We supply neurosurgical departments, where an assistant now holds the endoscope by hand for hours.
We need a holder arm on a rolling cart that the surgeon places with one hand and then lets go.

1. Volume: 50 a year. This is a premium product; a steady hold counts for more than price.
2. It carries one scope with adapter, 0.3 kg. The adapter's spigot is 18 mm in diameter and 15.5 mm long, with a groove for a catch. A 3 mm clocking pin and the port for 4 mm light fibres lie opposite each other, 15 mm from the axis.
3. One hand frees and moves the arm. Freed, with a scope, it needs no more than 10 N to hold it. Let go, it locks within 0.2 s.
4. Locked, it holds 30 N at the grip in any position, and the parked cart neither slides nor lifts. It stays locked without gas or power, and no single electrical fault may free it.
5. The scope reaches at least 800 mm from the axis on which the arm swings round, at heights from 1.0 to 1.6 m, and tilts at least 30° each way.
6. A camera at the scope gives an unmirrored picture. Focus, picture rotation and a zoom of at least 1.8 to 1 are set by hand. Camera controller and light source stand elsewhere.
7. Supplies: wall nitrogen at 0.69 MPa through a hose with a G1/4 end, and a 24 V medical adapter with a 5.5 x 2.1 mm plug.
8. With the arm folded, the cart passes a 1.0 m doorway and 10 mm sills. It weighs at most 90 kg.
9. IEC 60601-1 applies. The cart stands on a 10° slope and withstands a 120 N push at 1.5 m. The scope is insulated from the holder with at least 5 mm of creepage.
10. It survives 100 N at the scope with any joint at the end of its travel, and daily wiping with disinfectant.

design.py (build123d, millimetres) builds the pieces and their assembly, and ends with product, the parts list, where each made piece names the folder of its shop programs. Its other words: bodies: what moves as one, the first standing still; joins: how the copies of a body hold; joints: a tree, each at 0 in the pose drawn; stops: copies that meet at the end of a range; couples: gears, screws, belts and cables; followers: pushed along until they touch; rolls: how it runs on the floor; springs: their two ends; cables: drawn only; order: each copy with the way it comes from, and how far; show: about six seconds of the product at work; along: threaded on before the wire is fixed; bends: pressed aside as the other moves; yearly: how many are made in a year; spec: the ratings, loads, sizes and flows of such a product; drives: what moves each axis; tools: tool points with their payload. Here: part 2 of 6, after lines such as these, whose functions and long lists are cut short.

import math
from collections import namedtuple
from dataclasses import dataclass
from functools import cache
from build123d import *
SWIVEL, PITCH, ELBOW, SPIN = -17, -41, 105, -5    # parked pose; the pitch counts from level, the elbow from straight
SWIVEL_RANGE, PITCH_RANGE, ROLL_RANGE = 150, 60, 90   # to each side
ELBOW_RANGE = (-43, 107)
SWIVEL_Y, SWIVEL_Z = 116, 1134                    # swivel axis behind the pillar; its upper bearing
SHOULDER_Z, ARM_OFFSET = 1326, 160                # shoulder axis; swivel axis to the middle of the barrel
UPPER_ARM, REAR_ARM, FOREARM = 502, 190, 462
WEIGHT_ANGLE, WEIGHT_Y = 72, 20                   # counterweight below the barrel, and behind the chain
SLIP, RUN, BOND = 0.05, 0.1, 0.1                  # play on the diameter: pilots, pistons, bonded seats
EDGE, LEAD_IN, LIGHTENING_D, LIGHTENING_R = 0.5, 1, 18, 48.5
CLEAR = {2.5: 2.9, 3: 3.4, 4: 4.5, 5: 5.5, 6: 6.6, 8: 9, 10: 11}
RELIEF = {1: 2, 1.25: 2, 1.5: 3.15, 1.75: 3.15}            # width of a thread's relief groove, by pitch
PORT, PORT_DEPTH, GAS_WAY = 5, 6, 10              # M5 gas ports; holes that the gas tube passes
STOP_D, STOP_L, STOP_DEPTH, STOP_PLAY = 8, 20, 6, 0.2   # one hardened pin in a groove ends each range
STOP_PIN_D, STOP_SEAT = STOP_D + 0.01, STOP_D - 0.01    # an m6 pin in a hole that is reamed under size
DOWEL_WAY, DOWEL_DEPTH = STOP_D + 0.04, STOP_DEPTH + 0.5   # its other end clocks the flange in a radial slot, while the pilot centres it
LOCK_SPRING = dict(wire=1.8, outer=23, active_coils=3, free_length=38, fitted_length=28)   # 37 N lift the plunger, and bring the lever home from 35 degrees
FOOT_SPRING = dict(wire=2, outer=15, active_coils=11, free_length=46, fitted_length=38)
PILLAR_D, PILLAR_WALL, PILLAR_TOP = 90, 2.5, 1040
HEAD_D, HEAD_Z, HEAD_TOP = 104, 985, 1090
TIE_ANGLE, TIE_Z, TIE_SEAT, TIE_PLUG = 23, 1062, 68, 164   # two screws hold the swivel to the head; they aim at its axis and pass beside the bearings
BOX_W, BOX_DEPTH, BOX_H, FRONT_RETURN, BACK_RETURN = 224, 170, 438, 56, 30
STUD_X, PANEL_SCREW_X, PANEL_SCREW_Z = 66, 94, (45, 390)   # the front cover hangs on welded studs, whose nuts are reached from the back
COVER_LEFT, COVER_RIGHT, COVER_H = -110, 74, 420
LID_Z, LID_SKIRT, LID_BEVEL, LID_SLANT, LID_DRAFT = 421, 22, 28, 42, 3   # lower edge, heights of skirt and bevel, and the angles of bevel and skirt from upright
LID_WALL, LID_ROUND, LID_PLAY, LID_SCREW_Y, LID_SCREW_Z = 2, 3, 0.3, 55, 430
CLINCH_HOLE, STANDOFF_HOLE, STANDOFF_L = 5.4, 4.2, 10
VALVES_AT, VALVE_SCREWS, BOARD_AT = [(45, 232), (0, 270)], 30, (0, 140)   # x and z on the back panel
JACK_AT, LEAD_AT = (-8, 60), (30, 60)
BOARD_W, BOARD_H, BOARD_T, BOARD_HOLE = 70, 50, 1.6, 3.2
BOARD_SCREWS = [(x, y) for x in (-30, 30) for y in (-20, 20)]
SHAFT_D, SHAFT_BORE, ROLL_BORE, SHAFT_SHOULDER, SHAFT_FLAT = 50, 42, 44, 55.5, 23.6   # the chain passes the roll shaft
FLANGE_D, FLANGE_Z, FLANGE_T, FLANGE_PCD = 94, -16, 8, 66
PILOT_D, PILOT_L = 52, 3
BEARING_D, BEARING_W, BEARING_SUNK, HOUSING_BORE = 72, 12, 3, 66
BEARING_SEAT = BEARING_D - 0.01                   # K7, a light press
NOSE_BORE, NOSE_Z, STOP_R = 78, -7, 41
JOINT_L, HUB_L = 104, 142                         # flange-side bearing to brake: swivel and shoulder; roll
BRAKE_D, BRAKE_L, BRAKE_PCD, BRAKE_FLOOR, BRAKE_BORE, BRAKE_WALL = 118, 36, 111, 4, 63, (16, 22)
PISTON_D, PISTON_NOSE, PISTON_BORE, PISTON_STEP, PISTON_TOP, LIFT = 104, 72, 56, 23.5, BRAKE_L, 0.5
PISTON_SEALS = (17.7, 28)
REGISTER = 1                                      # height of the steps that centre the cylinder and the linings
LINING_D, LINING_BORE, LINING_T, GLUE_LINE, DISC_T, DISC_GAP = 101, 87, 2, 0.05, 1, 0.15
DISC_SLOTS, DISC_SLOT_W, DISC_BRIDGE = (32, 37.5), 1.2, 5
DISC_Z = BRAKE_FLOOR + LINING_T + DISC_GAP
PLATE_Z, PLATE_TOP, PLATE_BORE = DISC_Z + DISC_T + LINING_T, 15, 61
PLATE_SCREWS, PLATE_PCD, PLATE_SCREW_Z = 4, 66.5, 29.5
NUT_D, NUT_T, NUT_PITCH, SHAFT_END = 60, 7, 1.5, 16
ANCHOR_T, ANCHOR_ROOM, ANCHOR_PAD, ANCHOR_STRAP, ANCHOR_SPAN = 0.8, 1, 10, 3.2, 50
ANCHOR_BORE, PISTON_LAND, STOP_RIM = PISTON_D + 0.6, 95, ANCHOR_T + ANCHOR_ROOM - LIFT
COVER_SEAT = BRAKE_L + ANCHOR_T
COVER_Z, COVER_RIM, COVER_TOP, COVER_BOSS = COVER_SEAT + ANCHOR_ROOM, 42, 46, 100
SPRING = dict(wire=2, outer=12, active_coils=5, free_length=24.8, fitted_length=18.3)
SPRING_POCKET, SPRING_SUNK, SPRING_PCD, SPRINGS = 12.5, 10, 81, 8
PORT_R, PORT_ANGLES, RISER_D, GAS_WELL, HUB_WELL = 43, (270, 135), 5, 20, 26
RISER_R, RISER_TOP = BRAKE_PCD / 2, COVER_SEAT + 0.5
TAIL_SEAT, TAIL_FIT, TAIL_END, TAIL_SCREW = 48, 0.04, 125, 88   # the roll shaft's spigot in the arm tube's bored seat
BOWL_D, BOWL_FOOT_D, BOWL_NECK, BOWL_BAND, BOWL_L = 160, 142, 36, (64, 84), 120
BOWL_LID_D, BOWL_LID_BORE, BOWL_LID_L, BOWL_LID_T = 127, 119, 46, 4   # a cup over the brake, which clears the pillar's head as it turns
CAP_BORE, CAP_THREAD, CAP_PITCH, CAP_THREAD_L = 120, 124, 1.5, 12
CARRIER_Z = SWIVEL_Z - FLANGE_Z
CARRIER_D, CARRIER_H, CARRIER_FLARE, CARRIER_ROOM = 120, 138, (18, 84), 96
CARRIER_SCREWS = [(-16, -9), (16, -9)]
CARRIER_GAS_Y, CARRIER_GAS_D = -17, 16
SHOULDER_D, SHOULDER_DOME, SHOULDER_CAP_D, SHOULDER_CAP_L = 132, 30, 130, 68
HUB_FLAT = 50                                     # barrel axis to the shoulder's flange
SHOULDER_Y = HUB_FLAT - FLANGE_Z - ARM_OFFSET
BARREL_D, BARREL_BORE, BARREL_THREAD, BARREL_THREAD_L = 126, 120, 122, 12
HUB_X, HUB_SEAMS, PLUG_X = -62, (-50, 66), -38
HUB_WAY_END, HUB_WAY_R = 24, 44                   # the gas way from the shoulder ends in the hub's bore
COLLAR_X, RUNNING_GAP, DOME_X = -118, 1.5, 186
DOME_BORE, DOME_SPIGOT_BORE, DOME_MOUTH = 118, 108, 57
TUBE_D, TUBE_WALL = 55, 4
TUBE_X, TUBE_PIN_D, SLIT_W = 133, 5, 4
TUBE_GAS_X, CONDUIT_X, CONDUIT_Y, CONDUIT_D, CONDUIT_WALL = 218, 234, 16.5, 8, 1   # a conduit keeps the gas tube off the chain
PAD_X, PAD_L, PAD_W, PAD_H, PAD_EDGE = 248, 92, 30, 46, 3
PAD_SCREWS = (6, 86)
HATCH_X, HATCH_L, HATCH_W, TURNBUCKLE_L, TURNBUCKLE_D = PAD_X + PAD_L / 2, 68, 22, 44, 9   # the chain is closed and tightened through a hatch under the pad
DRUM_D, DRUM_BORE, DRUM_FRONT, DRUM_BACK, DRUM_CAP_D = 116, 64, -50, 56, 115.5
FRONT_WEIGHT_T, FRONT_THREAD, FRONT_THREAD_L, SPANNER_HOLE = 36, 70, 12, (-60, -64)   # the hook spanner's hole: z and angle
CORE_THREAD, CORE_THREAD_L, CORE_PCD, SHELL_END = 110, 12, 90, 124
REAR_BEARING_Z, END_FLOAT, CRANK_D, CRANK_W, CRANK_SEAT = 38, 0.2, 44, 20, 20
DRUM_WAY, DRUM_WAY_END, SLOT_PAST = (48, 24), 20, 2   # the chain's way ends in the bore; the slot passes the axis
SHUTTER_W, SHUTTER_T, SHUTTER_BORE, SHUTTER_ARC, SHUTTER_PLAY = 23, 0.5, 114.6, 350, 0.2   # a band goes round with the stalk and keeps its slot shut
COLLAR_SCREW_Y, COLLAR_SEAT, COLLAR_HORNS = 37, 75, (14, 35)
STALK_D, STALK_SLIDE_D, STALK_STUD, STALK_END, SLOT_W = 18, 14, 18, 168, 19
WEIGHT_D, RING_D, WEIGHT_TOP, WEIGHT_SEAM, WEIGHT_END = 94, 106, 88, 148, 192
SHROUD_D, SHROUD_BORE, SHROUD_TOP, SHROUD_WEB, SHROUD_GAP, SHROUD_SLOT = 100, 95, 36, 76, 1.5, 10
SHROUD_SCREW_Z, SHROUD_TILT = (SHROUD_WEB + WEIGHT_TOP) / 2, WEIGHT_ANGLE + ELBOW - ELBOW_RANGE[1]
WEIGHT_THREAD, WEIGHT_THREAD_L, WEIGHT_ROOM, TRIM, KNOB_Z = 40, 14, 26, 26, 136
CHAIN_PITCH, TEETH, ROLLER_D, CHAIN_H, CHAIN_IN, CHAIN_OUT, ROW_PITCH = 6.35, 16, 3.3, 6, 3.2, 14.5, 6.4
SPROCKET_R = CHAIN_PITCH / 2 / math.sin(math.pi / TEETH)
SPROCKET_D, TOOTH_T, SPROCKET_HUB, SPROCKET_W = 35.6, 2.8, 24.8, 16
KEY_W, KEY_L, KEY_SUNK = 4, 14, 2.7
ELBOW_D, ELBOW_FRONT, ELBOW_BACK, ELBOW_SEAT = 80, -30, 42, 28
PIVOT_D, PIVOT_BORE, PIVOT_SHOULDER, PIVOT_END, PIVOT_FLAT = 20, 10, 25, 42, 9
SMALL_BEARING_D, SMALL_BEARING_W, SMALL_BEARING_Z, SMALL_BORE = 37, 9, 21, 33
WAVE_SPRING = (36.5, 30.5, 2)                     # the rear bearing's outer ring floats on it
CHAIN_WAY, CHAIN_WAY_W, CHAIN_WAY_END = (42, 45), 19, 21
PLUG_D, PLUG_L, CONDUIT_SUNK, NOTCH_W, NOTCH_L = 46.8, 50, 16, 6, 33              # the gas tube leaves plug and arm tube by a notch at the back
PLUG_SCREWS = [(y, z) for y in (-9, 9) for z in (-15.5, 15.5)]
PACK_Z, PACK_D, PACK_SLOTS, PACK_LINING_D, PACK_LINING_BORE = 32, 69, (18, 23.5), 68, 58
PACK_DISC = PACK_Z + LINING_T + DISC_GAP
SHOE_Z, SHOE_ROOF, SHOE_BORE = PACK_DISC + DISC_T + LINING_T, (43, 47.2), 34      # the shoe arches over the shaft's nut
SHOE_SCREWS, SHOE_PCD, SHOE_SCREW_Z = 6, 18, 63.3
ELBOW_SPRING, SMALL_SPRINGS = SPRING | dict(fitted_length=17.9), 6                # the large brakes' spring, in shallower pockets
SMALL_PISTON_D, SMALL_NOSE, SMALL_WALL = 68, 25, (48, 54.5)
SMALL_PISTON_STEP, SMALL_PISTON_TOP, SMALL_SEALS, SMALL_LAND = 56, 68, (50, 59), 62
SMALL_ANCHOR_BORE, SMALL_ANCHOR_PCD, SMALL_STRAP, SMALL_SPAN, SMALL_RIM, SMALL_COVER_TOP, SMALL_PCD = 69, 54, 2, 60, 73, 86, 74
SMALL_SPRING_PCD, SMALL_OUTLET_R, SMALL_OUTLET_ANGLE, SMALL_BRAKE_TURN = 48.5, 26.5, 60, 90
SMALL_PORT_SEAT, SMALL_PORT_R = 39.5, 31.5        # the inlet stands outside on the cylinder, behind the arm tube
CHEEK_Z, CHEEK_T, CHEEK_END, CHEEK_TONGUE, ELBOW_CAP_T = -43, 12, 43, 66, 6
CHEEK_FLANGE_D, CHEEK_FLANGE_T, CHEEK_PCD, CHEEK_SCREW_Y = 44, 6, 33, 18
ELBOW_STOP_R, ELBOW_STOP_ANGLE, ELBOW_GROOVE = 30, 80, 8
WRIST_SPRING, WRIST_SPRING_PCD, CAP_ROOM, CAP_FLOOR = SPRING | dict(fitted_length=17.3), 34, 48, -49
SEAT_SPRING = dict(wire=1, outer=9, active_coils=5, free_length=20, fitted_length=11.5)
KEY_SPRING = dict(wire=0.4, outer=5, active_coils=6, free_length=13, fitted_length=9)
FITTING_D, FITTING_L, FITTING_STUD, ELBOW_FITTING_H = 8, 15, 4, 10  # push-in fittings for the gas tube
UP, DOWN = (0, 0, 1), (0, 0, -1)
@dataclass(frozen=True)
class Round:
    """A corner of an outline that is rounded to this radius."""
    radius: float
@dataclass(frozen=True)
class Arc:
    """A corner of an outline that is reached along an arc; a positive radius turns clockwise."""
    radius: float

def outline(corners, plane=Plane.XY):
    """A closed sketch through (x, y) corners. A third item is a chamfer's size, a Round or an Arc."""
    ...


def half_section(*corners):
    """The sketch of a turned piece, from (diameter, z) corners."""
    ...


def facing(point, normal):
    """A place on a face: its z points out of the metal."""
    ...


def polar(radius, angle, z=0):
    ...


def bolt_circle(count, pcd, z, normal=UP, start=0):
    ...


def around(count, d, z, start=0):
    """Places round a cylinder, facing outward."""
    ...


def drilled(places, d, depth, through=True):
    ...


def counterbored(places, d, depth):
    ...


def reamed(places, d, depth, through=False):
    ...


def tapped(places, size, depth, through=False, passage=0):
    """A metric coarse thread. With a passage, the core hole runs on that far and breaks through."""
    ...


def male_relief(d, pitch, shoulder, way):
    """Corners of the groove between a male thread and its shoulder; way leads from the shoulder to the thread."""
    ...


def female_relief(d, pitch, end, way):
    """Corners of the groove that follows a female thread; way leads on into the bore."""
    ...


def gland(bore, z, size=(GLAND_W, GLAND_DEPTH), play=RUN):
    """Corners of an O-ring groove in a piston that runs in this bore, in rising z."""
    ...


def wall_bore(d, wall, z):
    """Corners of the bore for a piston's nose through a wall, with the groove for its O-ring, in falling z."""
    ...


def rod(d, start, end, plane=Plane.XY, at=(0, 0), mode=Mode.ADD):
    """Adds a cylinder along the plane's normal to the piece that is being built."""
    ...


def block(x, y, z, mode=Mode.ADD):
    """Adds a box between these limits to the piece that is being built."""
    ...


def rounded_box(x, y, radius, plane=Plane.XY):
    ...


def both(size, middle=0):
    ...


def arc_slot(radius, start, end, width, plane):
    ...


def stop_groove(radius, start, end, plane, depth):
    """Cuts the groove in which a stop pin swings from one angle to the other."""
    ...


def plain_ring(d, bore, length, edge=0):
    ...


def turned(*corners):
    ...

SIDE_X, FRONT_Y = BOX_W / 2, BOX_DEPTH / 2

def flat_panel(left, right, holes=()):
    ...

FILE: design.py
def make_back_panel():
    holes = [(s * PANEL_SCREW_X, z, 5) for s in (-1, 1) for z in PANEL_SCREW_Z]
    holes += [(BOARD_AT[0] + x, BOARD_AT[1] + y, STANDOFF_HOLE) for x, y in BOARD_SCREWS]
    holes += [(x, z, CLEAR[4]) for x, middle in VALVES_AT for z in both(VALVE_SCREWS, middle)]
    return flat_panel(COVER_LEFT, -COVER_LEFT, holes + [(*JACK_AT, 8.2), (*LEAD_AT, 12.3)])


def lid_flare(z):
    """How far the inside of the lid's skirt stands off the box at this height."""
    return LID_PLAY + (BOX_H - z) * math.tan(math.radians(LID_DRAFT))


LID_TOP = LID_Z + LID_SKIRT + LID_BEVEL
LID_SCREWS = [Pos(SIDE_X + lid_flare(LID_SCREW_Z - 6) + LID_WALL, y, LID_SCREW_Z) * Rot(0, 90, 0) for y in (-LID_SCREW_Y, LID_SCREW_Y)]


def lid_body(wall, low):
    """The room inside the lid from this height up; with a wall, its outside."""
    with BuildPart() as body:
        with BuildSketch(Plane.XY.offset(low)):
            Rectangle(BOX_W + 2 * (lid_flare(low) + wall), BOX_DEPTH + 2 * (lid_flare(low) + wall))
        crease = LID_Z + LID_SKIRT + wall * math.tan(math.radians(LID_SLANT / 2))
        extrude(amount=crease - low, taper=LID_DRAFT)
        extrude(body.faces().sort_by(Axis.Z)[-1], LID_TOP + wall - crease, taper=LID_SLANT)
        fillet(body.edges().filter_by(lambda edge: edge.center().Z > low + 1), LID_ROUND + wall)
    return body.part


def lid_shell():
    with BuildPart() as shell:
        add(lid_body(LID_WALL, LID_Z))
        add(lid_body(0, LID_Z), mode=Mode.SUBTRACT)
    return shell.part


def make_box_lid():
    with BuildPart() as lid:
        add(lid_shell())
        rod(PILLAR_D + 2, LID_TOP - 1, LID_TOP + LID_WALL, mode=Mode.SUBTRACT)
        drilled([Rot(0, 0, turn) * place * Pos(0, 0, 1) for turn in (0, 180) for place in LID_SCREWS], 5, LID_WALL + 2)
    return lid.part


def make_control_board():
    with BuildPart() as board:
        extrude(rounded_box(both(BOARD_W), both(BOARD_H), 2), BOARD_T, dir=UP)
        drilled([facing((x, y, BOARD_T), UP) for x, y in BOARD_SCREWS], BOARD_HOLE, BOARD_T)
    return board.part


# ---------------------------------------------------------------- shafts and brake of swivel, shoulder and roll

def flanged_shaft(length, bore, tail):
    end, face, d = length + SHAFT_END, FLANGE_Z + FLANGE_T, TAIL_SEAT - TAIL_FIT
    spigot = [(d, end), (d, length + TAIL_END, EDGE), (bore, length + TAIL_END, EDGE)] if tail else [(bore, end, EDGE)]
    with BuildPart() as shaft:
        revolve(half_section((bore, FLANGE_Z - PILOT_L, EDGE), (PILOT_D - SLIP, FLANGE_Z - PILOT_L, EDGE), (PILOT_D - SLIP, FLANGE_Z),
                             (FLANGE_D, FLANGE_Z, EDGE), (FLANGE_D, face, EDGE), (SHAFT_SHOULDER, face), (SHAFT_SHOULDER, 0),
                             (SHAFT_D, 0), (SHAFT_D, end, EDGE if tail else LEAD_IN), *spigot), Axis.Z)
        block((SHAFT_FLAT, SHAFT_D), both(SHAFT_D), (length + DISC_Z - 1, length + TAIL_END), Mode.SUBTRACT)   # drives the brake disc
        drilled(bolt_circle(4, FLANGE_PCD, FLANGE_Z, DOWN, 45), CLEAR[6], FLANGE_T)
        reamed([facing((-STOP_R, 0, FLANGE_Z), DOWN)], STOP_SEAT, FLANGE_T, through=True)
        if tail:
            tapped(around(1, TAIL_SEAT, length + TAIL_SCREW, 90), 4, (TAIL_SEAT - bore) / 2 + 0.5, through=True)   # its screw clocks and retains the tube
    return shaft.part


def make_joint_shaft():
    return flanged_shaft(JOINT_L, SHAFT_BORE, False)


def make_roll_shaft():
    return flanged_shaft(HUB_L, ROLL_BORE, True)


def make_joint_sleeve():   # lapped at assembly to set the bearings' preload
    return plain_ring(SHAFT_SHOULDER, SHAFT_D + RUN, JOINT_L - 2 * BEARING_W - BEARING_SUNK, 0.3)


def make_roll_sleeve():   # lapped likewise
    return plain_ring(SHAFT_SHOULDER, SHAFT_D + RUN, HUB_L - 2 * BEARING_W - BEARING_SUNK, 0.3)


def make_disc_spacer():   # lapped at assembly to set the disc's gap
    return plain_ring(SHAFT_SHOULDER, SHAFT_D + RUN, BEARING_SUNK + DISC_Z, 0.3)


def keyed_disc(d, bore, flat, slots, count=3):
    """Its hub is clamped. Two staggered rings of slots let its rim find the linings along the axis; it has no backlash."""
    with BuildPart() as disc:
        with BuildSketch():
            Circle(d / 2)
            Circle(bore / 2, mode=Mode.SUBTRACT)
            add(outline([(flat, -bore / 3), (bore / 2 + 1, -bore / 3), (bore / 2 + 1, bore / 3), (flat, bore / 3)]))
            for row, radius in enumerate(slots):
                bridge = math.degrees((DISC_BRIDGE + DISC_SLOT_W) / radius)
                slot = arc_slot(radius, bridge / 2, 360 / count - bridge / 2, DISC_SLOT_W, Plane.XY)
                with PolarLocations(0, count, row * 180 / count):
                    add(slot, mode=Mode.SUBTRACT)
        extrude(amount=DISC_T)
    return disc.part


def make_brake_disc():
    return keyed_disc(LINING_D, SHAFT_D + 0.3, SHAFT_FLAT + 0.15, DISC_SLOTS)


def make_brake_lining():
    return plain_ring(LINING_D, LINING_BORE, LINING_T - GLUE_LINE)


def anchor(d, bore, strap, span, pad_pcd, pcd, screw):
    """A rim that screws clamp, and two arched straps within it; from the middle of each a pad reaches inward."""
    inside, reach = bore / 2 - DISC_SLOT_W, (pad_pcd - ANCHOR_PAD) / 2
    arch = arc_slot(inside, -span - 5, span + 5, 2 * strap, Plane.XY)
    slot = arc_slot(inside + DISC_SLOT_W / 2, -span, span, DISC_SLOT_W, Plane.XY)
    pad = outline([(reach, -ANCHOR_PAD / 2, Round(2)), (inside, -ANCHOR_PAD / 2), (inside, ANCHOR_PAD / 2), (reach, ANCHOR_PAD / 2, Round(2))])
    with BuildPart() as piece:
        with BuildSketch():
            Circle(d / 2)
            Circle(bore / 2, mode=Mode.SUBTRACT)
            with PolarLocations(0, 2):
                add(arch)
                add(pad)
                add(slot, mode=Mode.SUBTRACT)
        extrude(amount=ANCHOR_T)
        drilled(bolt_circle(6, pcd, ANCHOR_T) + bolt_circle(2, pad_pcd, ANCHOR_T), CLEAR[screw], ANCHOR_T)
    return piece.part


def make_brake_anchor():
    with BuildPart() as piece:
        add(anchor(BRAKE_D, ANCHOR_BORE, ANCHOR_STRAP, ANCHOR_SPAN, SPRING_PCD, BRAKE_PCD, 4))
        drilled([facing((0, RISER_R, ANCHOR_T), UP)], RISER_D, ANCHOR_T)
    return piece.part


def make_ring_nut():
    with BuildPart() as nut:
        revolve(half_section((SHAFT_D, 0), (SHAFT_SHOULDER, 0), (NUT_D, 2), (NUT_D, NUT_T, 0.3), (SHAFT_D, NUT_T)), Axis.Z)
        drilled(bolt_circle(4, (NUT_D + SHAFT_D) / 2, NUT_T, start=45), 3, 4, through=False)   # for a pin spanner
    return nut.part


BRAKE_RIM = BRAKE_FLOOR - REGISTER


def rim_holes(z, depth):
    """For the brake's screws and its inlet tube, drilled down from this height."""
    drilled(bolt_circle(6, BRAKE_PCD, z), CLEAR[4], depth)
    drilled([facing((0, RISER_R, z), UP)], RISER_D, depth)


def make_brake_floor():
    pilot, spigot, top = EDGE - BEARING_SUNK, LINING_BORE - BOND, BRAKE_FLOOR + REGISTER
    with BuildPart() as floor:
        revolve(half_section((BRAKE_BORE, pilot), (BEARING_SEAT - SLIP, pilot, EDGE), (BEARING_SEAT - SLIP, 0), (BRAKE_D, 0, 0.3), (BRAKE_D, BRAKE_RIM),
                             (PISTON_D - SLIP, BRAKE_RIM), (PISTON_D - SLIP, BRAKE_FLOOR), (spigot, BRAKE_FLOOR), (spigot, top), (BRAKE_BORE, top)), Axis.Z)
        rim_holes(BRAKE_RIM, BRAKE_RIM)
    return floor.part


def make_brake_cylinder():
    with BuildPart() as cylinder:
        revolve(half_section((PISTON_D, BRAKE_RIM, 0.3), (BRAKE_D, BRAKE_RIM, EDGE), (BRAKE_D, BRAKE_L, EDGE), (PISTON_D, BRAKE_L, EDGE), (PISTON_D, BRAKE_WALL[1]),
                             *wall_bore(PISTON_NOSE, BRAKE_WALL, PISTON_SEALS[0]), (PISTON_D, BRAKE_WALL[0])), Axis.Z)
        rim_holes(BRAKE_L, BRAKE_L - BRAKE_RIM)
    return cylinder.part


def make_pressure_plate():
    spigot, low = LINING_BORE - BOND, PLATE_Z - REGISTER
    with BuildPart() as plate:
        revolve(half_section((PLATE_BORE, low), (spigot, low), (spigot, PLATE_Z), (LINING_D, PLATE_Z), (LINING_D, PLATE_TOP, EDGE), (PLATE_BORE, PLATE_TOP)), Axis.Z)
        tapped(bolt_circle(PLATE_SCREWS, PLATE_PCD, PLATE_TOP, start=45), 3, PLATE_TOP - low, through=True)
    return plate.part


def stepped_piston(bore, nose, d, start, step, top, seal, land, pad_pcd):
    """The anchor's pads lie on its top, which falls away under the straps; a rim round the bore stops on the cover."""
    rim = pad_pcd - ANCHOR_PAD - 1
    return half_section((bore, start, 0.3), (nose - RUN, start, EDGE), (nose - RUN, step), (d - RUN, step, EDGE),
                        *gland(d, seal), (d - RUN, top - ANCHOR_ROOM, EDGE), (land, top - ANCHOR_ROOM), (land, top), (rim, top),
                        (rim, top + STOP_RIM), (bore, top + STOP_RIM, EDGE))


def nose_screws(count, pcd, start, top, seat, end):
    """Holes for the M3 screws that hold a plate to the end of a piston's nose."""
    counterbored(bolt_circle(count, pcd, top + STOP_RIM, start=start), 6, top + STOP_RIM - seat)
    drilled(bolt_circle(count, pcd, seat, start=start), CLEAR[3], seat - end)


def piston_port(angle, radius=PORT_R, top=PISTON_TOP):
    """On a piston's top; -y points to the axis."""
    return Rot(0, 0, angle - 90) * Pos(0, radius, top)


def port_notch(port, width, z):
    """Room in a cover for the fitting on this port, from the bore outward."""
    with BuildSketch(Plane(port).offset(z - port.position.Z)) as notch:
        with Locations((0, -10)):
            SlotCenterToCenter(20, width, rotation=90)
    return notch.sketch


def make_brake_piston():
    with BuildPart() as piston:
        revolve(stepped_piston(PISTON_BORE, PISTON_NOSE, PISTON_D, PLATE_TOP, PISTON_STEP, PISTON_TOP, PISTON_SEALS[1], PISTON_LAND, SPRING_PCD), Axis.Z)
        counterbored(bolt_circle(SPRINGS, SPRING_PCD, PISTON_TOP + STOP_RIM, start=180 / SPRINGS), SPRING_POCKET, SPRING_SUNK + STOP_RIM)
        nose_screws(PLATE_SCREWS, PLATE_PCD, 45, PISTON_TOP, PLATE_SCREW_Z, PLATE_TOP)
        tapped(bolt_circle(2, SPRING_PCD, PISTON_TOP), 4, 8.3)
        tapped([piston_port(angle) for angle in PORT_ANGLES], PORT, PORT_DEPTH, passage=PISTON_TOP - PISTON_STEP)
    return piston.part


def spring_room(spring):
    """How deep a spring stands in its cover."""
    return spring["fitted_length"] - SPRING_SUNK - ANCHOR_T - ANCHOR_ROOM


def make_brake_cover():
    with BuildPart() as cover:
        revolve(half_section((BRAKE_BORE, COVER_Z, EDGE), (ANCHOR_BORE, COVER_Z), (ANCHOR_BORE, COVER_SEAT), (BRAKE_D, COVER_SEAT, EDGE),
                             (BRAKE_D, COVER_RIM, EDGE), (COVER_BOSS, COVER_RIM), (COVER_BOSS, COVER_TOP, EDGE), (BRAKE_BORE, COVER_TOP, EDGE)), Axis.Z)
        for angle in PORT_ANGLES:
            extrude(port_notch(piston_port(angle), 9, COVER_Z), COVER_TOP - COVER_Z, mode=Mode.SUBTRACT)
        counterbored(bolt_circle(SPRINGS, SPRING_PCD, COVER_Z, DOWN, 180 / SPRINGS), SPRING_POCKET, spring_room(SPRING))
        drilled(bolt_circle(2, SPRING_PCD, COVER_Z, DOWN), 8, COVER_TOP - COVER_Z)   # the anchor's screws are tightened through these
        drilled([facing((0, RISER_R - 2, COVER_SEAT), DOWN)], 8.5, COVER_TOP - COVER_SEAT)   # the inlet tube bends inward in this one
        drilled(bolt_circle(6, BRAKE_PCD, COVER_SEAT, DOWN), CLEAR[4], COVER_RIM - COVER_SEAT)
    return cover.part


def coil(spring):
    return plain_ring(spring["outer"], spring["outer"] - 2 * spring["wire"], spring["fitted_length"])


def make_brake_spring():
    return coil(SPRING)


def make_elbow_spring():
    return coil(ELBOW_SPRING)


def make_wrist_spring():
    return coil(WRIST_SPRING)


def make_seat_spring():
    return coil(SEAT_SPRING)


def make_foot_spring():
    return coil(FOOT_SPRING)


def make_lock_spring():
    return coil(LOCK_SPRING)


def make_key_spring():
    return coil(KEY_SPRING)


def bearing_seats(length):
    """Corners of a housing's bore, from the brake's face to the flange's."""
    inner = length - BEARING_SUNK - BEARING_W
    return [(BEARING_SEAT, length, EDGE), (BEARING_SEAT, inner), (HOUSING_BORE, inner), (HOUSING_BORE, BEARING_W), (BEARING_SEAT, BEARING_W), (BEARING_SEAT, 0, EDGE)]


NOSE = [(NOSE_BORE, 0), (NOSE_BORE, NOSE_Z, EDGE), (FLANGE_D, NOSE_Z, EDGE)]


def joint_holes(length, swing):
    tapped(bolt_circle(6, BRAKE_PCD, length), 4, 14.5)
    stop_groove(STOP_R, 180 - swing, 180 + swing, Plane.XY.offset(NOSE_Z), STOP_DEPTH)


def gas_well(length):
    return [facing((0, LIGHTENING_R, length), UP)]


def lighten(length, depth, *angles):   # holes under the brake
    drilled([facing(polar(LIGHTENING_R, angle, length), UP) for angle in angles], LIGHTENING_D, depth, through=False)


def flange_holes(seat, outward=10):
    """Threads and the dowel's slot for a shaft's flange; the seat lies as the shaft does."""
    tapped([seat * place for place in bolt_circle(4, FLANGE_PCD, FLANGE_Z, start=45)], 6, 14)
    slot = rounded_box((-STOP_R - outward - STOP_D / 2, 1 + STOP_D / 2 - STOP_R), both(DOWEL_WAY), 3.2, Plane(seat * Pos(0, 0, FLANGE_Z)))
    extrude(slot, DOWEL_DEPTH, dir=Plane(seat).z_dir * -1, mode=Mode.SUBTRACT)


# ---------------------------------------------------------------- swivel, carrier and shoulder

TIE_LEVEL = SWIVEL_Z - TIE_Z
LID_SEAT = BOWL_L - CAP_THREAD_L


def tie_places(distance):
    """On the tie screws' axes, this far from the pillar's axis and facing away from it."""
    return [Pos(0, SWIVEL_Y, 0) * around(1, 2 * distance, TIE_LEVEL, angle - 90)[0] for angle in (-TIE_ANGLE, TIE_ANGLE)]


def make_swivel_housing():
    with BuildPart() as housing:
        revolve(half_section(*NOSE, (FLANGE_D, BOWL_NECK, Round(20)), (BOWL_D, BOWL_BAND[0], Round(8)), (BOWL_D, BOWL_BAND[1], Round(20)),
                             (BOWL_FOOT_D, BOWL_L, Round(4)), (CAP_THREAD, BOWL_L), *female_relief(CAP_THREAD, CAP_PITCH, LID_SEAT, -1),
                             (CAP_BORE, LID_SEAT - RELIEF[CAP_PITCH]), (CAP_BORE, JOINT_L), *bearing_seats(JOINT_L)), Axis.Z)
        rod(HEAD_D, NOSE_Z, BOWL_L, at=(0, SWIVEL_Y), mode=Mode.SUBTRACT)   # seat on the pillar's head
        joint_holes(JOINT_L, SWIVEL_RANGE)
        drilled(gas_well(JOINT_L), GAS_WELL, JOINT_L - TIE_LEVEL + 4, through=False)
        lighten(JOINT_L, JOINT_L - BOWL_BAND[0] + 8, 270)
        mouth = TIE_PLUG + BOWL_D / 8
        counterbored(tie_places(mouth), 16, mouth - TIE_SEAT)
        drilled([place * Rot(180, 0, 0) for place in tie_places(HEAD_D / 2 - 1)], CLEAR[8], TIE_SEAT - HEAD_D / 2 + 1)
        drilled([facing((0, BOWL_D / 2, TIE_LEVEL), (0, 1, 0))], GAS_WAY, BOWL_D / 2 - LIGHTENING_R)
    return housing.part


def make_swivel_lid():
    start, floor = 1 - CAP_THREAD_L, BOWL_LID_L - BOWL_LID_T
    with BuildPart() as lid:
        revolve(half_section((BOWL_LID_BORE, start), (CAP_THREAD, start, LEAD_IN), *male_relief(CAP_THREAD, CAP_PITCH, 0, -1)[::-1], (BOWL_LID_D, 0),
                             (BOWL_LID_D, BOWL_LID_L, Round(12)), (0, BOWL_LID_L), (0, floor), (BOWL_LID_BORE, floor, Round(8))), Axis.Z)
        drilled(bolt_circle(2, 80, BOWL_LID_L), 5, BOWL_LID_T)   # for a pin spanner; they also vent the brake's room
    return lid.part


CARRIER_RISE = SHOULDER_Z - CARRIER_Z


def make_carrier():
    with BuildPart() as carrier:
        revolve(half_section((PILOT_D, 0, EDGE), (FLANGE_D, 0, EDGE), (FLANGE_D, CARRIER_FLARE[0], Round(60)), (CARRIER_D, CARRIER_FLARE[1], Round(150)),
                             (CARRIER_D, CARRIER_H), (0, CARRIER_H), (0, CARRIER_ROOM), (PILOT_D, CARRIER_ROOM)), Axis.Z)
        rod(SHOULDER_D, -CARRIER_D, CARRIER_D, Plane.XZ, (0, CARRIER_RISE), Mode.SUBTRACT)   # saddle for the shoulder
        flange_holes(Pos(0, 0, FLANGE_Z) * Rot(180, 0, 0))
        wall = CARRIER_H - CARRIER_ROOM
        drilled([facing((x, y, CARRIER_H - 20), UP) for x, y in CARRIER_SCREWS], CLEAR[8], wall - 20)
        drilled([facing((0, CARRIER_GAS_Y, CARRIER_H - 20), UP)], CARRIER_GAS_D, wall - 20)
    return carrier.part


SHOULDER_SEAM = JOINT_L - CAP_THREAD_L


def make_shoulder_housing():
    with BuildPart() as housing:
        revolve(half_section(*NOSE, (FLANGE_D, NOSE_Z + 5), (SHOULDER_D, SHOULDER_DOME, Arc(-40)), (SHOULDER_D, SHOULDER_SEAM, 1.5),
                             *male_relief(CAP_THREAD, CAP_PITCH, SHOULDER_SEAM, 1), (CAP_THREAD, JOINT_L, LEAD_IN), *bearing_seats(JOINT_L)), Axis.Z)
        joint_holes(JOINT_L, PITCH_RANGE)
        drilled(gas_well(JOINT_L), GAS_WELL, JOINT_L + SHOULDER_Y - CARRIER_GAS_Y + 6, through=False)
        tapped([facing((x, SHOULDER_D / 2, y - SHOULDER_Y), (0, 1, 0)) for x, y in CARRIER_SCREWS], 8, 18.5)
        drilled([facing((0, SHOULDER_D / 2, CARRIER_GAS_Y - SHOULDER_Y), (0, 1, 0))], CARRIER_GAS_D, SHOULDER_D / 2 - LIGHTENING_R)
        lighten(JOINT_L, JOINT_L - SHOULDER_DOME, *range(150, 391, 60))
    return housing.part


def make_shoulder_cap():
    return turned((CAP_THREAD, 0), (SHOULDER_CAP_D, 0, EDGE), (SHOULDER_CAP_D, SHOULDER_CAP_L, Round(8)), (0, SHOULDER_CAP_L), (0, SHOULDER_CAP_L - 3),
                  (CAP_BORE, SHOULDER_CAP_L - 3, Round(4)), (CAP_BORE, CAP_THREAD_L + RELIEF[CAP_PITCH]), *female_relief(CAP_THREAD, CAP_PITCH, CAP_THREAD_L, 1)[::-1])

# ---------------------------------------------------------------- upper arm

def make_arm_hub():
    rear, front = (x - HUB_X for x in HUB_SEAMS)
    with BuildPart() as hub:
        revolve(half_section(*NOSE, (FLANGE_D, 0), (BARREL_THREAD, 0, LEAD_IN), *male_relief(BARREL_THREAD, 1, rear, -1)[::-1], (BARREL_D, rear, 0.3), (BARREL_D, front, EDGE),
                             *male_relief(BARREL_THREAD, 1, front, 1), (BARREL_THREAD, HUB_L, LEAD_IN), *bearing_seats(HUB_L)), Axis.Z)
        side = Plane((0, 0, -HUB_X), x_dir=(0, 0, 1), z_dir=(0, 1, 0))   # the shoulder's flange sits here
        rod(FLANGE_D + 0.5, HUB_FLAT, BARREL_D, side, mode=Mode.SUBTRACT)
        rod(PILOT_D, HUB_FLAT - PILOT_L - EDGE, HUB_FLAT, side, mode=Mode.SUBTRACT)
        rod(SHAFT_BORE - 2, HUB_WAY_END, HUB_FLAT, side, mode=Mode.SUBTRACT)
        flange_holes(side.location * Pos(0, 0, HUB_FLAT - FLANGE_Z), outward=1)
        joint_holes(HUB_L, ROLL_RANGE)
        counterbored(gas_well(HUB_L), GAS_WELL, HUB_WELL)
        drilled([facing((0, HUB_WAY_R, HUB_L - HUB_WELL), UP)], GAS_WAY, HUB_L - HUB_WELL + HUB_X - 14, through=False)
        tapped(around(1, BARREL_D, PLUG_X - HUB_X, -90), 5, 8, passage=(BARREL_D - HOUSING_BORE) / 2 + 1)   # plugged
        lighten(HUB_L, HUB_L - 20, 210, 330)
    return hub.part


def sleeve_thread(mouth, way, length):
    """Corners of a barrel sleeve's threaded mouth, from its bore outward."""
    end = mouth + way * length
    return [(BARREL_BORE, end + way * RELIEF[1]), *female_relief(BARREL_THREAD, 1, end, way)[::-1], (BARREL_THREAD, mouth)]


REAR_SLEEVE_L, BARREL_SLEEVE_L = HUB_SEAMS[0] - COLLAR_X - RUNNING_GAP, DOME_X - HUB_SEAMS[1]
HUB_SPIGOT = HUB_X + HUB_L - HUB_SEAMS[1]


def make_rear_sleeve():
    return turned(*sleeve_thread(0, 1, BARREL_THREAD_L), (BARREL_D, 0, 0.3), (BARREL_D, REAR_SLEEVE_L, EDGE), (BARREL_BORE, REAR_SLEEVE_L, EDGE))


def make_barrel_sleeve():
    return turned(*sleeve_thread(0, 1, HUB_SPIGOT), (BARREL_D, 0, EDGE), (BARREL_D, BARREL_SLEEVE_L, 0.2), *sleeve_thread(BARREL_SLEEVE_L, -1, BARREL_THREAD_L)[::-1])


def dome_height(d, mouth):
    return math.sqrt(d ** 2 - mouth ** 2) / 2


def make_barrel_dome():
    return turned((DOME_SPIGOT_BORE, -BARREL_THREAD_L, EDGE), (BARREL_THREAD, -BARREL_THREAD_L, LEAD_IN), *male_relief(BARREL_THREAD, 1, 0, -1)[::-1], (BARREL_D, 0),
                  (DOME_MOUTH + 3, dome_height(BARREL_D, DOME_MOUTH + 3), Arc(-BARREL_D / 2)), (DOME_MOUTH, dome_height(BARREL_D, DOME_MOUTH + 3)),
                  (DOME_MOUTH, dome_height(DOME_BORE, DOME_MOUTH)), (DOME_SPIGOT_BORE, dome_height(DOME_BORE, DOME_SPIGOT_BORE), Arc(DOME_BORE / 2)))


TUBE_END = UPPER_ARM - ELBOW_SEAT
TAIL_SCREW_X, TAIL_X, PLUG_PIN_X = HUB_X + HUB_L + TAIL_SCREW, HUB_X + HUB_L + TAIL_END, TUBE_END - PLUG_L / 2
TUBE_BORE, TUBE_SEAT_L, CONDUIT_END = TUBE_D - 2 * TUBE_WALL, TAIL_X - TUBE_X, TUBE_END - PLUG_L + CONDUIT_SUNK


def end_slot(z, length, width, y):
    """A round-ended slot that runs so far from a tube's end at z; it is drawn at y, and faces outward."""
    with BuildSketch(Plane((0, y, z), x_dir=UP, z_dir=(0, y, 0))) as slot:
        SlotOverall(2 * length, width)
    return slot.sketch


def make_arm_tube():
    length = TUBE_END - TUBE_X
    with BuildPart() as tube:
        revolve(half_section((TAIL_SEAT, 0, EDGE), (TUBE_D, 0), (TUBE_D, length), (TUBE_BORE, length), (TUBE_BORE, TUBE_SEAT_L), (TAIL_SEAT, TUBE_SEAT_L)), Axis.Z)
        extrude(end_slot(0, TUBE_SEAT_L, SLIT_W, -TUBE_D / 4), TUBE_D / 2, mode=Mode.SUBTRACT)   # the clamps' slit
        extrude(end_slot(length, NOTCH_L, NOTCH_W, TUBE_D / 4), TUBE_D / 2, mode=Mode.SUBTRACT)
        hatch = Plane((-TUBE_D / 4, 0, HATCH_X - TUBE_X), x_dir=UP, z_dir=(-1, 0, 0))
        extrude(rounded_box(both(HATCH_L), both(HATCH_W), 6, hatch), TUBE_D / 2, dir=hatch.z_dir, mode=Mode.SUBTRACT)
        reamed(around(1, TUBE_D, PLUG_PIN_X - TUBE_X, -90), TUBE_PIN_D, TUBE_WALL + 1, through=True)
        drilled(around(1, TUBE_D, TAIL_SCREW_X - TUBE_X, 90), 4.2, TUBE_WALL + 1)
        drilled(around(1, TUBE_D, TUBE_GAS_X - TUBE_X, 90), 12, TUBE_WALL + 2)
        tapped([around(1, TUBE_D, PAD_X + x - TUBE_X, 180)[0] for x in PAD_SCREWS], 4, TUBE_WALL + 1, through=True)
    return tube.part


def make_conduit():
    return plain_ring(CONDUIT_D, CONDUIT_D - 2 * CONDUIT_WALL, CONDUIT_END - CONDUIT_X)


def make_rest_pad():
    """The black pad on the arm tube; x runs along the tube's axis."""
    with BuildPart() as pad:
        extrude(rounded_box(both(PAD_W), (TUBE_D / 2 - 7, PAD_H), PAD_EDGE, Plane.YZ), PAD_L, dir=(1, 0, 0))
        rod(TUBE_D, 0, PAD_L, Plane.YZ, mode=Mode.SUBTRACT)
        block((0, PAD_L), both(PAD_W), (0, TUBE_D / 2 - 3.5), Mode.SUBTRACT)
        screws = [facing((x, 0, PAD_H), UP) for x in PAD_SCREWS]
        drilled(screws, CLEAR[4], PAD_H - TUBE_D / 2 + 1)
        counterbored(screws, 8, PAD_H - TUBE_D / 2 - 8)
    return pad.part


# ---------------------------------------------------------------- rear drum and counterweight

COLLAR_FACE, COLLAR_END = REAR_ARM + COLLAR_X, REAR_ARM + HUB_X + FLANGE_Z
COLLAR_PLUG = (COLLAR_FACE - 14, 200)


def make_collar():
    """Joins the drum to the roll shaft; z runs along the barrel from the drum's axis."""
    with BuildPart() as collar:
        revolve(half_section((ROLL_BORE, COLLAR_HORNS[0]), (BARREL_D, COLLAR_HORNS[0]), (BARREL_D, COLLAR_FACE, EDGE), (FLANGE_D, COLLAR_FACE), (FLANGE_D, COLLAR_END, EDGE),
                             (PILOT_D, COLLAR_END, EDGE), (PILOT_D, COLLAR_END - PILOT_L - EDGE), (ROLL_BORE, COLLAR_END - PILOT_L - EDGE)), Axis.Z)
        rod(DRUM_D, -BARREL_D, BARREL_D, Plane.XZ, mode=Mode.SUBTRACT)
        block((0, BARREL_D), both(2 * BARREL_D), (0, COLLAR_HORNS[1]), Mode.SUBTRACT)   # the lower horn is short, to clear the weight's stalk
        flange_holes(Pos(0, 0, COLLAR_END - FLANGE_Z))
        screws = [facing((0, y, COLLAR_END), UP) for y in (-COLLAR_SCREW_Y, COLLAR_SCREW_Y)]
        drilled(screws, CLEAR[8], COLLAR_END - DRUM_D / 2 + 1)
        counterbored(screws, 14, COLLAR_END - COLLAR_SEAT)
        tapped(around(1, BARREL_D, *COLLAR_PLUG), 5, 8)   # plugged
    return collar.part


SLOT_ANGLE = WEIGHT_ANGLE + ELBOW - sum(ELBOW_RANGE) / 2
FRONT_FLOOR = DRUM_FRONT + FRONT_THREAD_L


def make_drum_housing():
    (near, far), track = both(SHUTTER_W + 2 * SHUTTER_PLAY, WEIGHT_Y), SHUTTER_BORE - SHUTTER_PLAY
    with BuildPart() as drum:
        revolve(half_section((FRONT_THREAD, DRUM_FRONT), (DRUM_D, DRUM_FRONT, EDGE), (DRUM_D, near), (track, near), (track, far), (DRUM_D, far),
                             (DRUM_D, DRUM_BACK, LEAD_IN), (DRUM_BORE, DRUM_BACK, EDGE),
                             (DRUM_BORE, -SMALL_BEARING_Z), (SMALL_BEARING_D, -SMALL_BEARING_Z, EDGE), (SMALL_BEARING_D, ELBOW_FRONT), (SMALL_BORE, ELBOW_FRONT),
                             (SMALL_BORE, FRONT_FLOOR + RELIEF[1.5]), *female_relief(FRONT_THREAD, 1.5, FRONT_FLOOR, 1)[::-1]), Axis.Z)
        extrude(rounded_box(*map(both, DRUM_WAY), 8, Plane.YZ.offset(DRUM_WAY_END)), DRUM_D, dir=(1, 0, 0), mode=Mode.SUBTRACT)   # the chain's way
        with Locations(Rot(0, 0, SLOT_ANGLE)):                         # the stalk's slot
            block((-SLOT_PAST, DRUM_D), both(2 * DRUM_D), both(SLOT_W, WEIGHT_Y), Mode.SUBTRACT)
        tapped([facing((DRUM_D / 2, 0, z), (1, 0, 0)) for z in (-COLLAR_SCREW_Y, COLLAR_SCREW_Y)], 8, 15.5)
        tapped(bolt_circle(4, CORE_PCD, DRUM_BACK, start=45), 5, 10.5)
    return drum.part


def make_shutter():
    gap = (360 - SHUTTER_ARC) / 2
    with BuildPart() as shutter:
        revolve(outline([(SHUTTER_BORE / 2 + r, z) for r, z in ((0, 0), (SHUTTER_T, 0), (SHUTTER_T, SHUTTER_W), (0, SHUTTER_W))],
                        Plane.XZ.rotated((0, 0, gap))), Axis.Z, SHUTTER_ARC)
        drilled(around(1, DRUM_D, SHUTTER_W / 2, 180), STALK_D + 0.4, 3)
    return shutter.part


def make_front_weight():
    face = DRUM_FRONT - FRONT_WEIGHT_T
    with BuildPart() as weight:
        revolve(half_section((0, face), (DRUM_CAP_D, face, Round(4)), (DRUM_CAP_D, DRUM_FRONT, EDGE), *male_relief(FRONT_THREAD, 1.5, DRUM_FRONT, 1),
                             (FRONT_THREAD, FRONT_FLOOR, LEAD_IN), (0, FRONT_FLOOR)), Axis.Z)
        drilled(around(1, DRUM_CAP_D, *SPANNER_HOLE), 5, 6, through=False)
    return weight.part


CORE_END = DRUM_BACK + CORE_THREAD_L


def make_back_core():
    seat = REAR_BEARING_Z + SMALL_BEARING_W + END_FLOAT
    with BuildPart() as core:
        revolve(half_section((SMALL_BEARING_D, REAR_BEARING_Z, EDGE), (DRUM_BORE - SLIP, REAR_BEARING_Z, LEAD_IN), (DRUM_BORE - SLIP, DRUM_BACK),
                             (CORE_THREAD, DRUM_BACK, LEAD_IN), (CORE_THREAD, CORE_END, LEAD_IN), (SMALL_BORE, CORE_END, EDGE), (SMALL_BORE, seat), (SMALL_BEARING_D, seat)), Axis.Z)
        drilled(bolt_circle(4, CORE_PCD, CORE_END, start=45), CLEAR[5], CORE_THREAD_L)
    return core.part


def make_back_shell():
    bore = CORE_THREAD - 3
    return turned((CORE_THREAD, DRUM_BACK), (DRUM_CAP_D, DRUM_BACK, EDGE), (DRUM_CAP_D, SHELL_END, Round(10)), (0, SHELL_END), (0, SHELL_END - 3.5),
                  (bore, SHELL_END - 3.5, Round(7)), (bore, CORE_END + RELIEF[1.5]), *female_relief(CORE_THREAD, 1.5, CORE_END, 1)[::-1])


def key_seat():
    with BuildSketch(Plane.YZ.offset(PIVOT_D / 2 - KEY_SUNK)) as seat:
        SlotOverall(KEY_L, KEY_W, rotation=90)
    return seat.sketch


def make_rear_shaft():
    (near, far), end = both(CRANK_W, WEIGHT_Y), REAR_BEARING_Z + SMALL_BEARING_W
    with BuildPart() as shaft:
        revolve(half_section((0, ELBOW_FRONT), (PIVOT_D, ELBOW_FRONT, EDGE), (PIVOT_D, SPROCKET_W / 2), (PIVOT_SHOULDER, SPROCKET_W / 2), (PIVOT_SHOULDER, near),
                             (CRANK_D, near, EDGE), (CRANK_D, far, EDGE), (PIVOT_SHOULDER, far), (PIVOT_SHOULDER, REAR_BEARING_Z), (PIVOT_D, REAR_BEARING_Z),
                             (PIVOT_D, end, EDGE), (0, end)), Axis.Z)
        extrude(key_seat(), KEY_W, mode=Mode.SUBTRACT)
        block((CRANK_SEAT, CRANK_D), both(CRANK_D), (near, far), Mode.SUBTRACT)
        tapped([facing((CRANK_SEAT, 0, WEIGHT_Y), (1, 0, 0))], 12, STALK_STUD + 3)
    return shaft.part


def make_stalk():
    stud, d = CRANK_SEAT - STALK_STUD, STALK_SLIDE_D - SLIP
    with BuildPart() as stalk:
        revolve(half_section((0, stud), (12, stud, LEAD_IN), *male_relief(12, 1.75, CRANK_SEAT, -1)[::-1], (STALK_D, CRANK_SEAT, EDGE), (STALK_D, SHROUD_WEB, 0.3),
                             (d, SHROUD_WEB), (d, STALK_END, EDGE), (0, STALK_END)), Axis.Z)
        tapped([facing((0, 0, STALK_END), UP)], 8, 17)
    return stalk.part


WEIGHT_SPIGOT, SHROUD_END = WEIGHT_SEAM + WEIGHT_THREAD_L, WEIGHT_SEAM - EDGE
SHROUD_HOLLOW = Pos(0, -WEIGHT_Y, 0) * Rot(0, -SHROUD_TILT, 0) * Pos(0, 0, COLLAR_HORNS[1] - SHROUD_GAP)


def make_weight_sleeve():
    with BuildPart() as sleeve:
        revolve(half_section((SHROUD_BORE, SHROUD_TOP), (SHROUD_D, SHROUD_TOP), (SHROUD_D, SHROUD_END, EDGE), (SHROUD_BORE, SHROUD_END, EDGE), (SHROUD_BORE, WEIGHT_TOP),
                             (STALK_SLIDE_D, WEIGHT_TOP), (STALK_SLIDE_D, SHROUD_WEB), (SHROUD_BORE, SHROUD_WEB)), Axis.Z)
        rod(DRUM_D + 2 * SHROUD_GAP, -SHROUD_D, SHROUD_D, Plane.XZ, mode=Mode.SUBTRACT)
        rod(BARREL_D + 2 * SHROUD_GAP, 0, SHROUD_D, Plane(SHROUD_HOLLOW), mode=Mode.SUBTRACT)
        with Locations(Rot(0, 0, -90)):
            add(extrude(end_slot(SHROUD_END, SHROUD_END - KNOB_Z + SHROUD_SLOT / 2, SHROUD_SLOT, SHROUD_D / 4), SHROUD_D / 2, mode=Mode.PRIVATE), mode=Mode.SUBTRACT)
        drilled(around(1, SHROUD_D, SHROUD_SCREW_Z, 90), CLEAR[5], SHROUD_D / 2 - 21, through=False)   # for a set screw
        tapped(around(1, 42, SHROUD_SCREW_Z, 90), 5, 21 - STALK_SLIDE_D / 2 + 1, through=True)
    return sleeve.part


def make_counterweight():
    with BuildPart() as weight:
        revolve(half_section((STALK_SLIDE_D, WEIGHT_TOP, EDGE), (WEIGHT_D, WEIGHT_TOP, 3), (WEIGHT_D, WEIGHT_SEAM, EDGE), *male_relief(WEIGHT_THREAD, 1.5, WEIGHT_SEAM, 1),
                             (WEIGHT_THREAD, WEIGHT_SPIGOT, LEAD_IN), (WEIGHT_ROOM, WEIGHT_SPIGOT, EDGE), (WEIGHT_ROOM, STALK_END - TRIM), (STALK_SLIDE_D, STALK_END - TRIM)), Axis.Z)
        drilled(around(1, WEIGHT_D, KNOB_Z), 10, WEIGHT_D / 2 - 24, through=False)
        tapped(around(1, 48, KNOB_Z), 8, 24 - STALK_SLIDE_D / 2 + 1.5, through=True)
    return weight.part


def make_trim_weight():
    floor = WEIGHT_SPIGOT + RELIEF[1.5]
    return turned((WEIGHT_THREAD, WEIGHT_SEAM), (RING_D, WEIGHT_SEAM, 1.5), (RING_D, WEIGHT_END, Round(7)), (WEIGHT_ROOM, WEIGHT_END, EDGE), (WEIGHT_ROOM, floor),
                  *female_relief(WEIGHT_THREAD, 1.5, WEIGHT_SPIGOT, 1)[::-1])


def make_sprocket():
    seat, flank = ROLLER_D / 2 + 0.05, 24
    lip = (SPROCKET_R - seat * math.sin(math.radians(flank)), seat * math.cos(math.radians(flank)))
    mouth = (lip[0] + 3 * math.cos(math.radians(flank)), lip[1] + 3 * math.sin(math.radians(flank)))
    gap = outline([(mouth[0], -mouth[1]), mouth, lip, (lip[0], -lip[1], Arc(-seat))])
    with BuildPart() as sprocket:
        w, (inner, outer), bore = SPROCKET_W / 2, both(TOOTH_T, ROW_PITCH / 2), PIVOT_D + 0.02
        half = [(SPROCKET_HUB, inner), (SPROCKET_D, inner), (SPROCKET_D, outer, EDGE), (SPROCKET_HUB, outer), (SPROCKET_HUB, w, 0.3), (bore, w, 0.3)]
        revolve(half_section(*[(d, -z, *rest) for d, z, *rest in half[::-1]], *half), Axis.Z)
        with BuildSketch():
            with PolarLocations(0, TEETH):
                add(gap)
        extrude(amount=w, both=True, mode=Mode.SUBTRACT)
        block((0, KEYWAY_TOP), both(KEY_W), (-w, w), Mode.SUBTRACT)
    return sprocket.part


KEYWAY_TOP = PIVOT_D / 2 - KEY_SUNK + KEY_W + 0.2


def make_pivot_spacer():
    return plain_ring(PIVOT_SHOULDER, PIVOT_D + RUN, SMALL_BEARING_Z - SPROCKET_W / 2, 0.3)


# ---------------------------------------------------------------- elbow

NOTCH_FLOOR, BEND_ROOM = CONDUIT_Y - CONDUIT_D / 2, 18


def make_elbow_plug():
    with BuildPart() as plug:
        revolve(half_section((0, 0), (PLUG_D, 0, LEAD_IN), (PLUG_D, PLUG_L, 0.3), (0, PLUG_L)), Axis.Z)
        extrude(rounded_box(both(CHAIN_WAY[0]), both(CHAIN_WAY_W), 5.5), PLUG_L, dir=UP, mode=Mode.SUBTRACT)
        extrude(end_slot(PLUG_L - NOTCH_L + BEND_ROOM / 2, BEND_ROOM / 2, NOTCH_W, NOTCH_FLOOR), PLUG_D / 2, mode=Mode.SUBTRACT)
        drilled([facing((*at, z), side) for z, side in ((0, DOWN), (PLUG_L, UP)) for at in PLUG_SCREWS], CLEAR[5], PLUG_L / 2)
        drilled([facing((0, CONDUIT_Y, 0), DOWN)], CONDUIT_D - 1.5, PLUG_L - NOTCH_L + NOTCH_W / 2, through=False)
        counterbored([facing((0, CONDUIT_Y, 0), DOWN)], CONDUIT_D + BOND, CONDUIT_SUNK)
        reamed(around(1, PLUG_D, PLUG_L / 2, -90), TUBE_PIN_D, 4)
    return plug.part


def elbow_brake_side():
    return Rot(0, 0, SMALL_BRAKE_TURN)


WAVE_SEAT, SMALL_COVER_SEAT = SMALL_BEARING_Z - WAVE_SPRING[2], SMALL_PISTON_TOP + ANCHOR_T


def make_elbow_housing():
    seat = PACK_LINING_D + BOND
    with BuildPart() as housing:
        revolve(half_section((SMALL_BEARING_D, ELBOW_FRONT, EDGE), (ELBOW_D, ELBOW_FRONT, EDGE), (ELBOW_D, ELBOW_BACK, EDGE), (PACK_D, ELBOW_BACK, 0.3),
                             (PACK_D, PACK_Z + REGISTER), (seat, PACK_Z + REGISTER), (seat, PACK_Z),
                             (SMALL_BEARING_D, PACK_Z, 0.3), (SMALL_BEARING_D, WAVE_SEAT), (SMALL_BORE, WAVE_SEAT), (SMALL_BORE, -SMALL_BEARING_Z),
                             (SMALL_BEARING_D, -SMALL_BEARING_Z)), Axis.Z)
        rod(TUBE_D + 0.4, -ELBOW_D, -ELBOW_SEAT, Plane.YZ, mode=Mode.SUBTRACT)   # the arm tube's seat
        extrude(rounded_box(both(CHAIN_WAY[1]), both(CHAIN_WAY_W), 7.5, Plane.YZ.offset(CHAIN_WAY_END)), ELBOW_D, dir=(-1, 0, 0), mode=Mode.SUBTRACT)
        stop_groove(ELBOW_STOP_R, ELBOW_STOP_ANGLE - ELBOW_RANGE[1], ELBOW_STOP_ANGLE - ELBOW_RANGE[0], Plane.XY.offset(ELBOW_FRONT), ELBOW_GROOVE)
        tapped([facing((-ELBOW_SEAT, *at), (-1, 0, 0)) for at in PLUG_SCREWS], 5, 17, through=True)
        tapped([elbow_brake_side() * place for place in bolt_circle(6, SMALL_PCD, ELBOW_BACK)], 3, 10)
    return housing.part


CHEEK_BACK = CHEEK_Z + CHEEK_T
CHEEK_MID, CHEEK_CHANNEL = CHEEK_Z + CHEEK_T / 2, CHEEK_BACK - 2.5


def make_elbow_shaft():
    face = CHEEK_BACK - CHEEK_FLANGE_T
    with BuildPart() as shaft:
        revolve(half_section((PIVOT_BORE, face, 2), (CHEEK_FLANGE_D - SLIP, face, EDGE), (CHEEK_FLANGE_D - SLIP, CHEEK_BACK, 0.3), (PIVOT_SHOULDER, CHEEK_BACK), (PIVOT_SHOULDER, ELBOW_FRONT),
                             (PIVOT_D, ELBOW_FRONT), (PIVOT_D, PIVOT_END, EDGE), (PIVOT_BORE, PIVOT_END, LEAD_IN)), Axis.Z)
        extrude(key_seat(), KEY_W, mode=Mode.SUBTRACT)
        block((PIVOT_FLAT, PIVOT_D), both(PIVOT_D), (PACK_DISC - 1, PIVOT_END), Mode.SUBTRACT)
        tapped(bolt_circle(6, CHEEK_PCD, face, DOWN, 30), 4, CHEEK_FLANGE_T, through=True)
    return shaft.part


def make_elbow_disc():
    return keyed_disc(PACK_LINING_D, PIVOT_D + 0.3, PIVOT_FLAT + 0.15, PACK_SLOTS)


def make_elbow_lining():   # of the large brakes' friction sheet, and faced likewise
    return plain_ring(PACK_LINING_D, PACK_LINING_BORE, LINING_T - GLUE_LINE)


def make_pack_spacer():   # lapped at assembly to set the disc's gap
    return plain_ring(PIVOT_SHOULDER, PIVOT_D + RUN, PACK_DISC - SMALL_BEARING_Z - SMALL_BEARING_W)


def make_elbow_shoe():
    spigot, low, (roof, top) = PACK_LINING_BORE - BOND, SHOE_Z - REGISTER, SHOE_ROOF
    with BuildPart() as shoe:
        revolve(half_section((SHOE_BORE, low, EDGE), (spigot, low), (spigot, SHOE_Z), (PACK_LINING_D, SHOE_Z), (PACK_LINING_D, roof - 1), (SHOE_BORE + 4, top),
                             (PIVOT_BORE, top, 0.3), (PIVOT_BORE, roof, 0.3), (SHOE_BORE, roof)), Axis.Z)
        tapped(bolt_circle(SHOE_SCREWS, SHOE_PCD, top), 3, top - roof, through=True)
    return shoe.part


def make_elbow_anchor():
    return anchor(ELBOW_D, SMALL_ANCHOR_BORE, SMALL_STRAP, SMALL_SPAN, SMALL_ANCHOR_PCD, SMALL_PCD, 3)


SMALL_PORT_Z = sum(SMALL_WALL) / 2
SMALL_INLET = Plane((0, SMALL_PORT_SEAT, SMALL_PORT_Z), x_dir=(-1, 0, 0), z_dir=(0, 1, 0)).location
SMALL_OUTLET = piston_port(SMALL_OUTLET_ANGLE, SMALL_OUTLET_R, SMALL_PISTON_TOP)


def make_elbow_cylinder():
    with BuildPart() as cylinder:
        revolve(half_section((PACK_D, ELBOW_BACK, 0.3), (ELBOW_D, ELBOW_BACK, EDGE), (ELBOW_D, SMALL_PISTON_TOP, EDGE), (SMALL_PISTON_D, SMALL_PISTON_TOP, EDGE),
                             (SMALL_PISTON_D, SMALL_WALL[1]), *wall_bore(SMALL_NOSE, SMALL_WALL, SMALL_SEALS[0]), (PACK_D, SMALL_WALL[0])), Axis.Z)
        drilled(bolt_circle(6, SMALL_PCD, ELBOW_BACK, DOWN), CLEAR[3], SMALL_PISTON_TOP - ELBOW_BACK)
        counterbored(around(1, ELBOW_D, SMALL_PORT_Z, 90), FITTING_D + 0.5, ELBOW_D / 2 - SMALL_PORT_SEAT)   # a flat for the fitting's gasket
        tapped([SMALL_INLET], PORT, FITTING_STUD + 1.3, passage=SMALL_PORT_SEAT - SMALL_PORT_R + 1.5)
        drilled([facing((0, SMALL_PORT_R, SMALL_WALL[1]), UP)], 3, SMALL_WALL[1] - SMALL_PORT_Z, through=False)   # from the port to the chamber
    return cylinder.part


def small_springs(z, normal=UP):
    return bolt_circle(SMALL_SPRINGS, SMALL_SPRING_PCD, z, normal, 180 / SMALL_SPRINGS)


def make_elbow_piston():
    with BuildPart() as piston:
        revolve(stepped_piston(PIVOT_BORE, SMALL_NOSE, SMALL_PISTON_D, SHOE_ROOF[1], SMALL_PISTON_STEP, SMALL_PISTON_TOP, SMALL_SEALS[1], SMALL_LAND, SMALL_ANCHOR_PCD), Axis.Z)
        counterbored(small_springs(SMALL_PISTON_TOP + STOP_RIM), SPRING_POCKET, SPRING_SUNK + STOP_RIM)
        nose_screws(SHOE_SCREWS, SHOE_PCD, 0, SMALL_PISTON_TOP, SHOE_SCREW_Z, SHOE_ROOF[1])
        tapped(bolt_circle(2, SMALL_ANCHOR_PCD, SMALL_PISTON_TOP), 3, 6.5)
        tapped([SMALL_OUTLET], PORT, PORT_DEPTH, passage=SMALL_PISTON_TOP - SMALL_PISTON_STEP)
    return piston.part


SMALL_COVER_Z, SMALL_COVER_ROOF = SMALL_COVER_SEAT + ANCHOR_ROOM, SMALL_COVER_TOP - 3
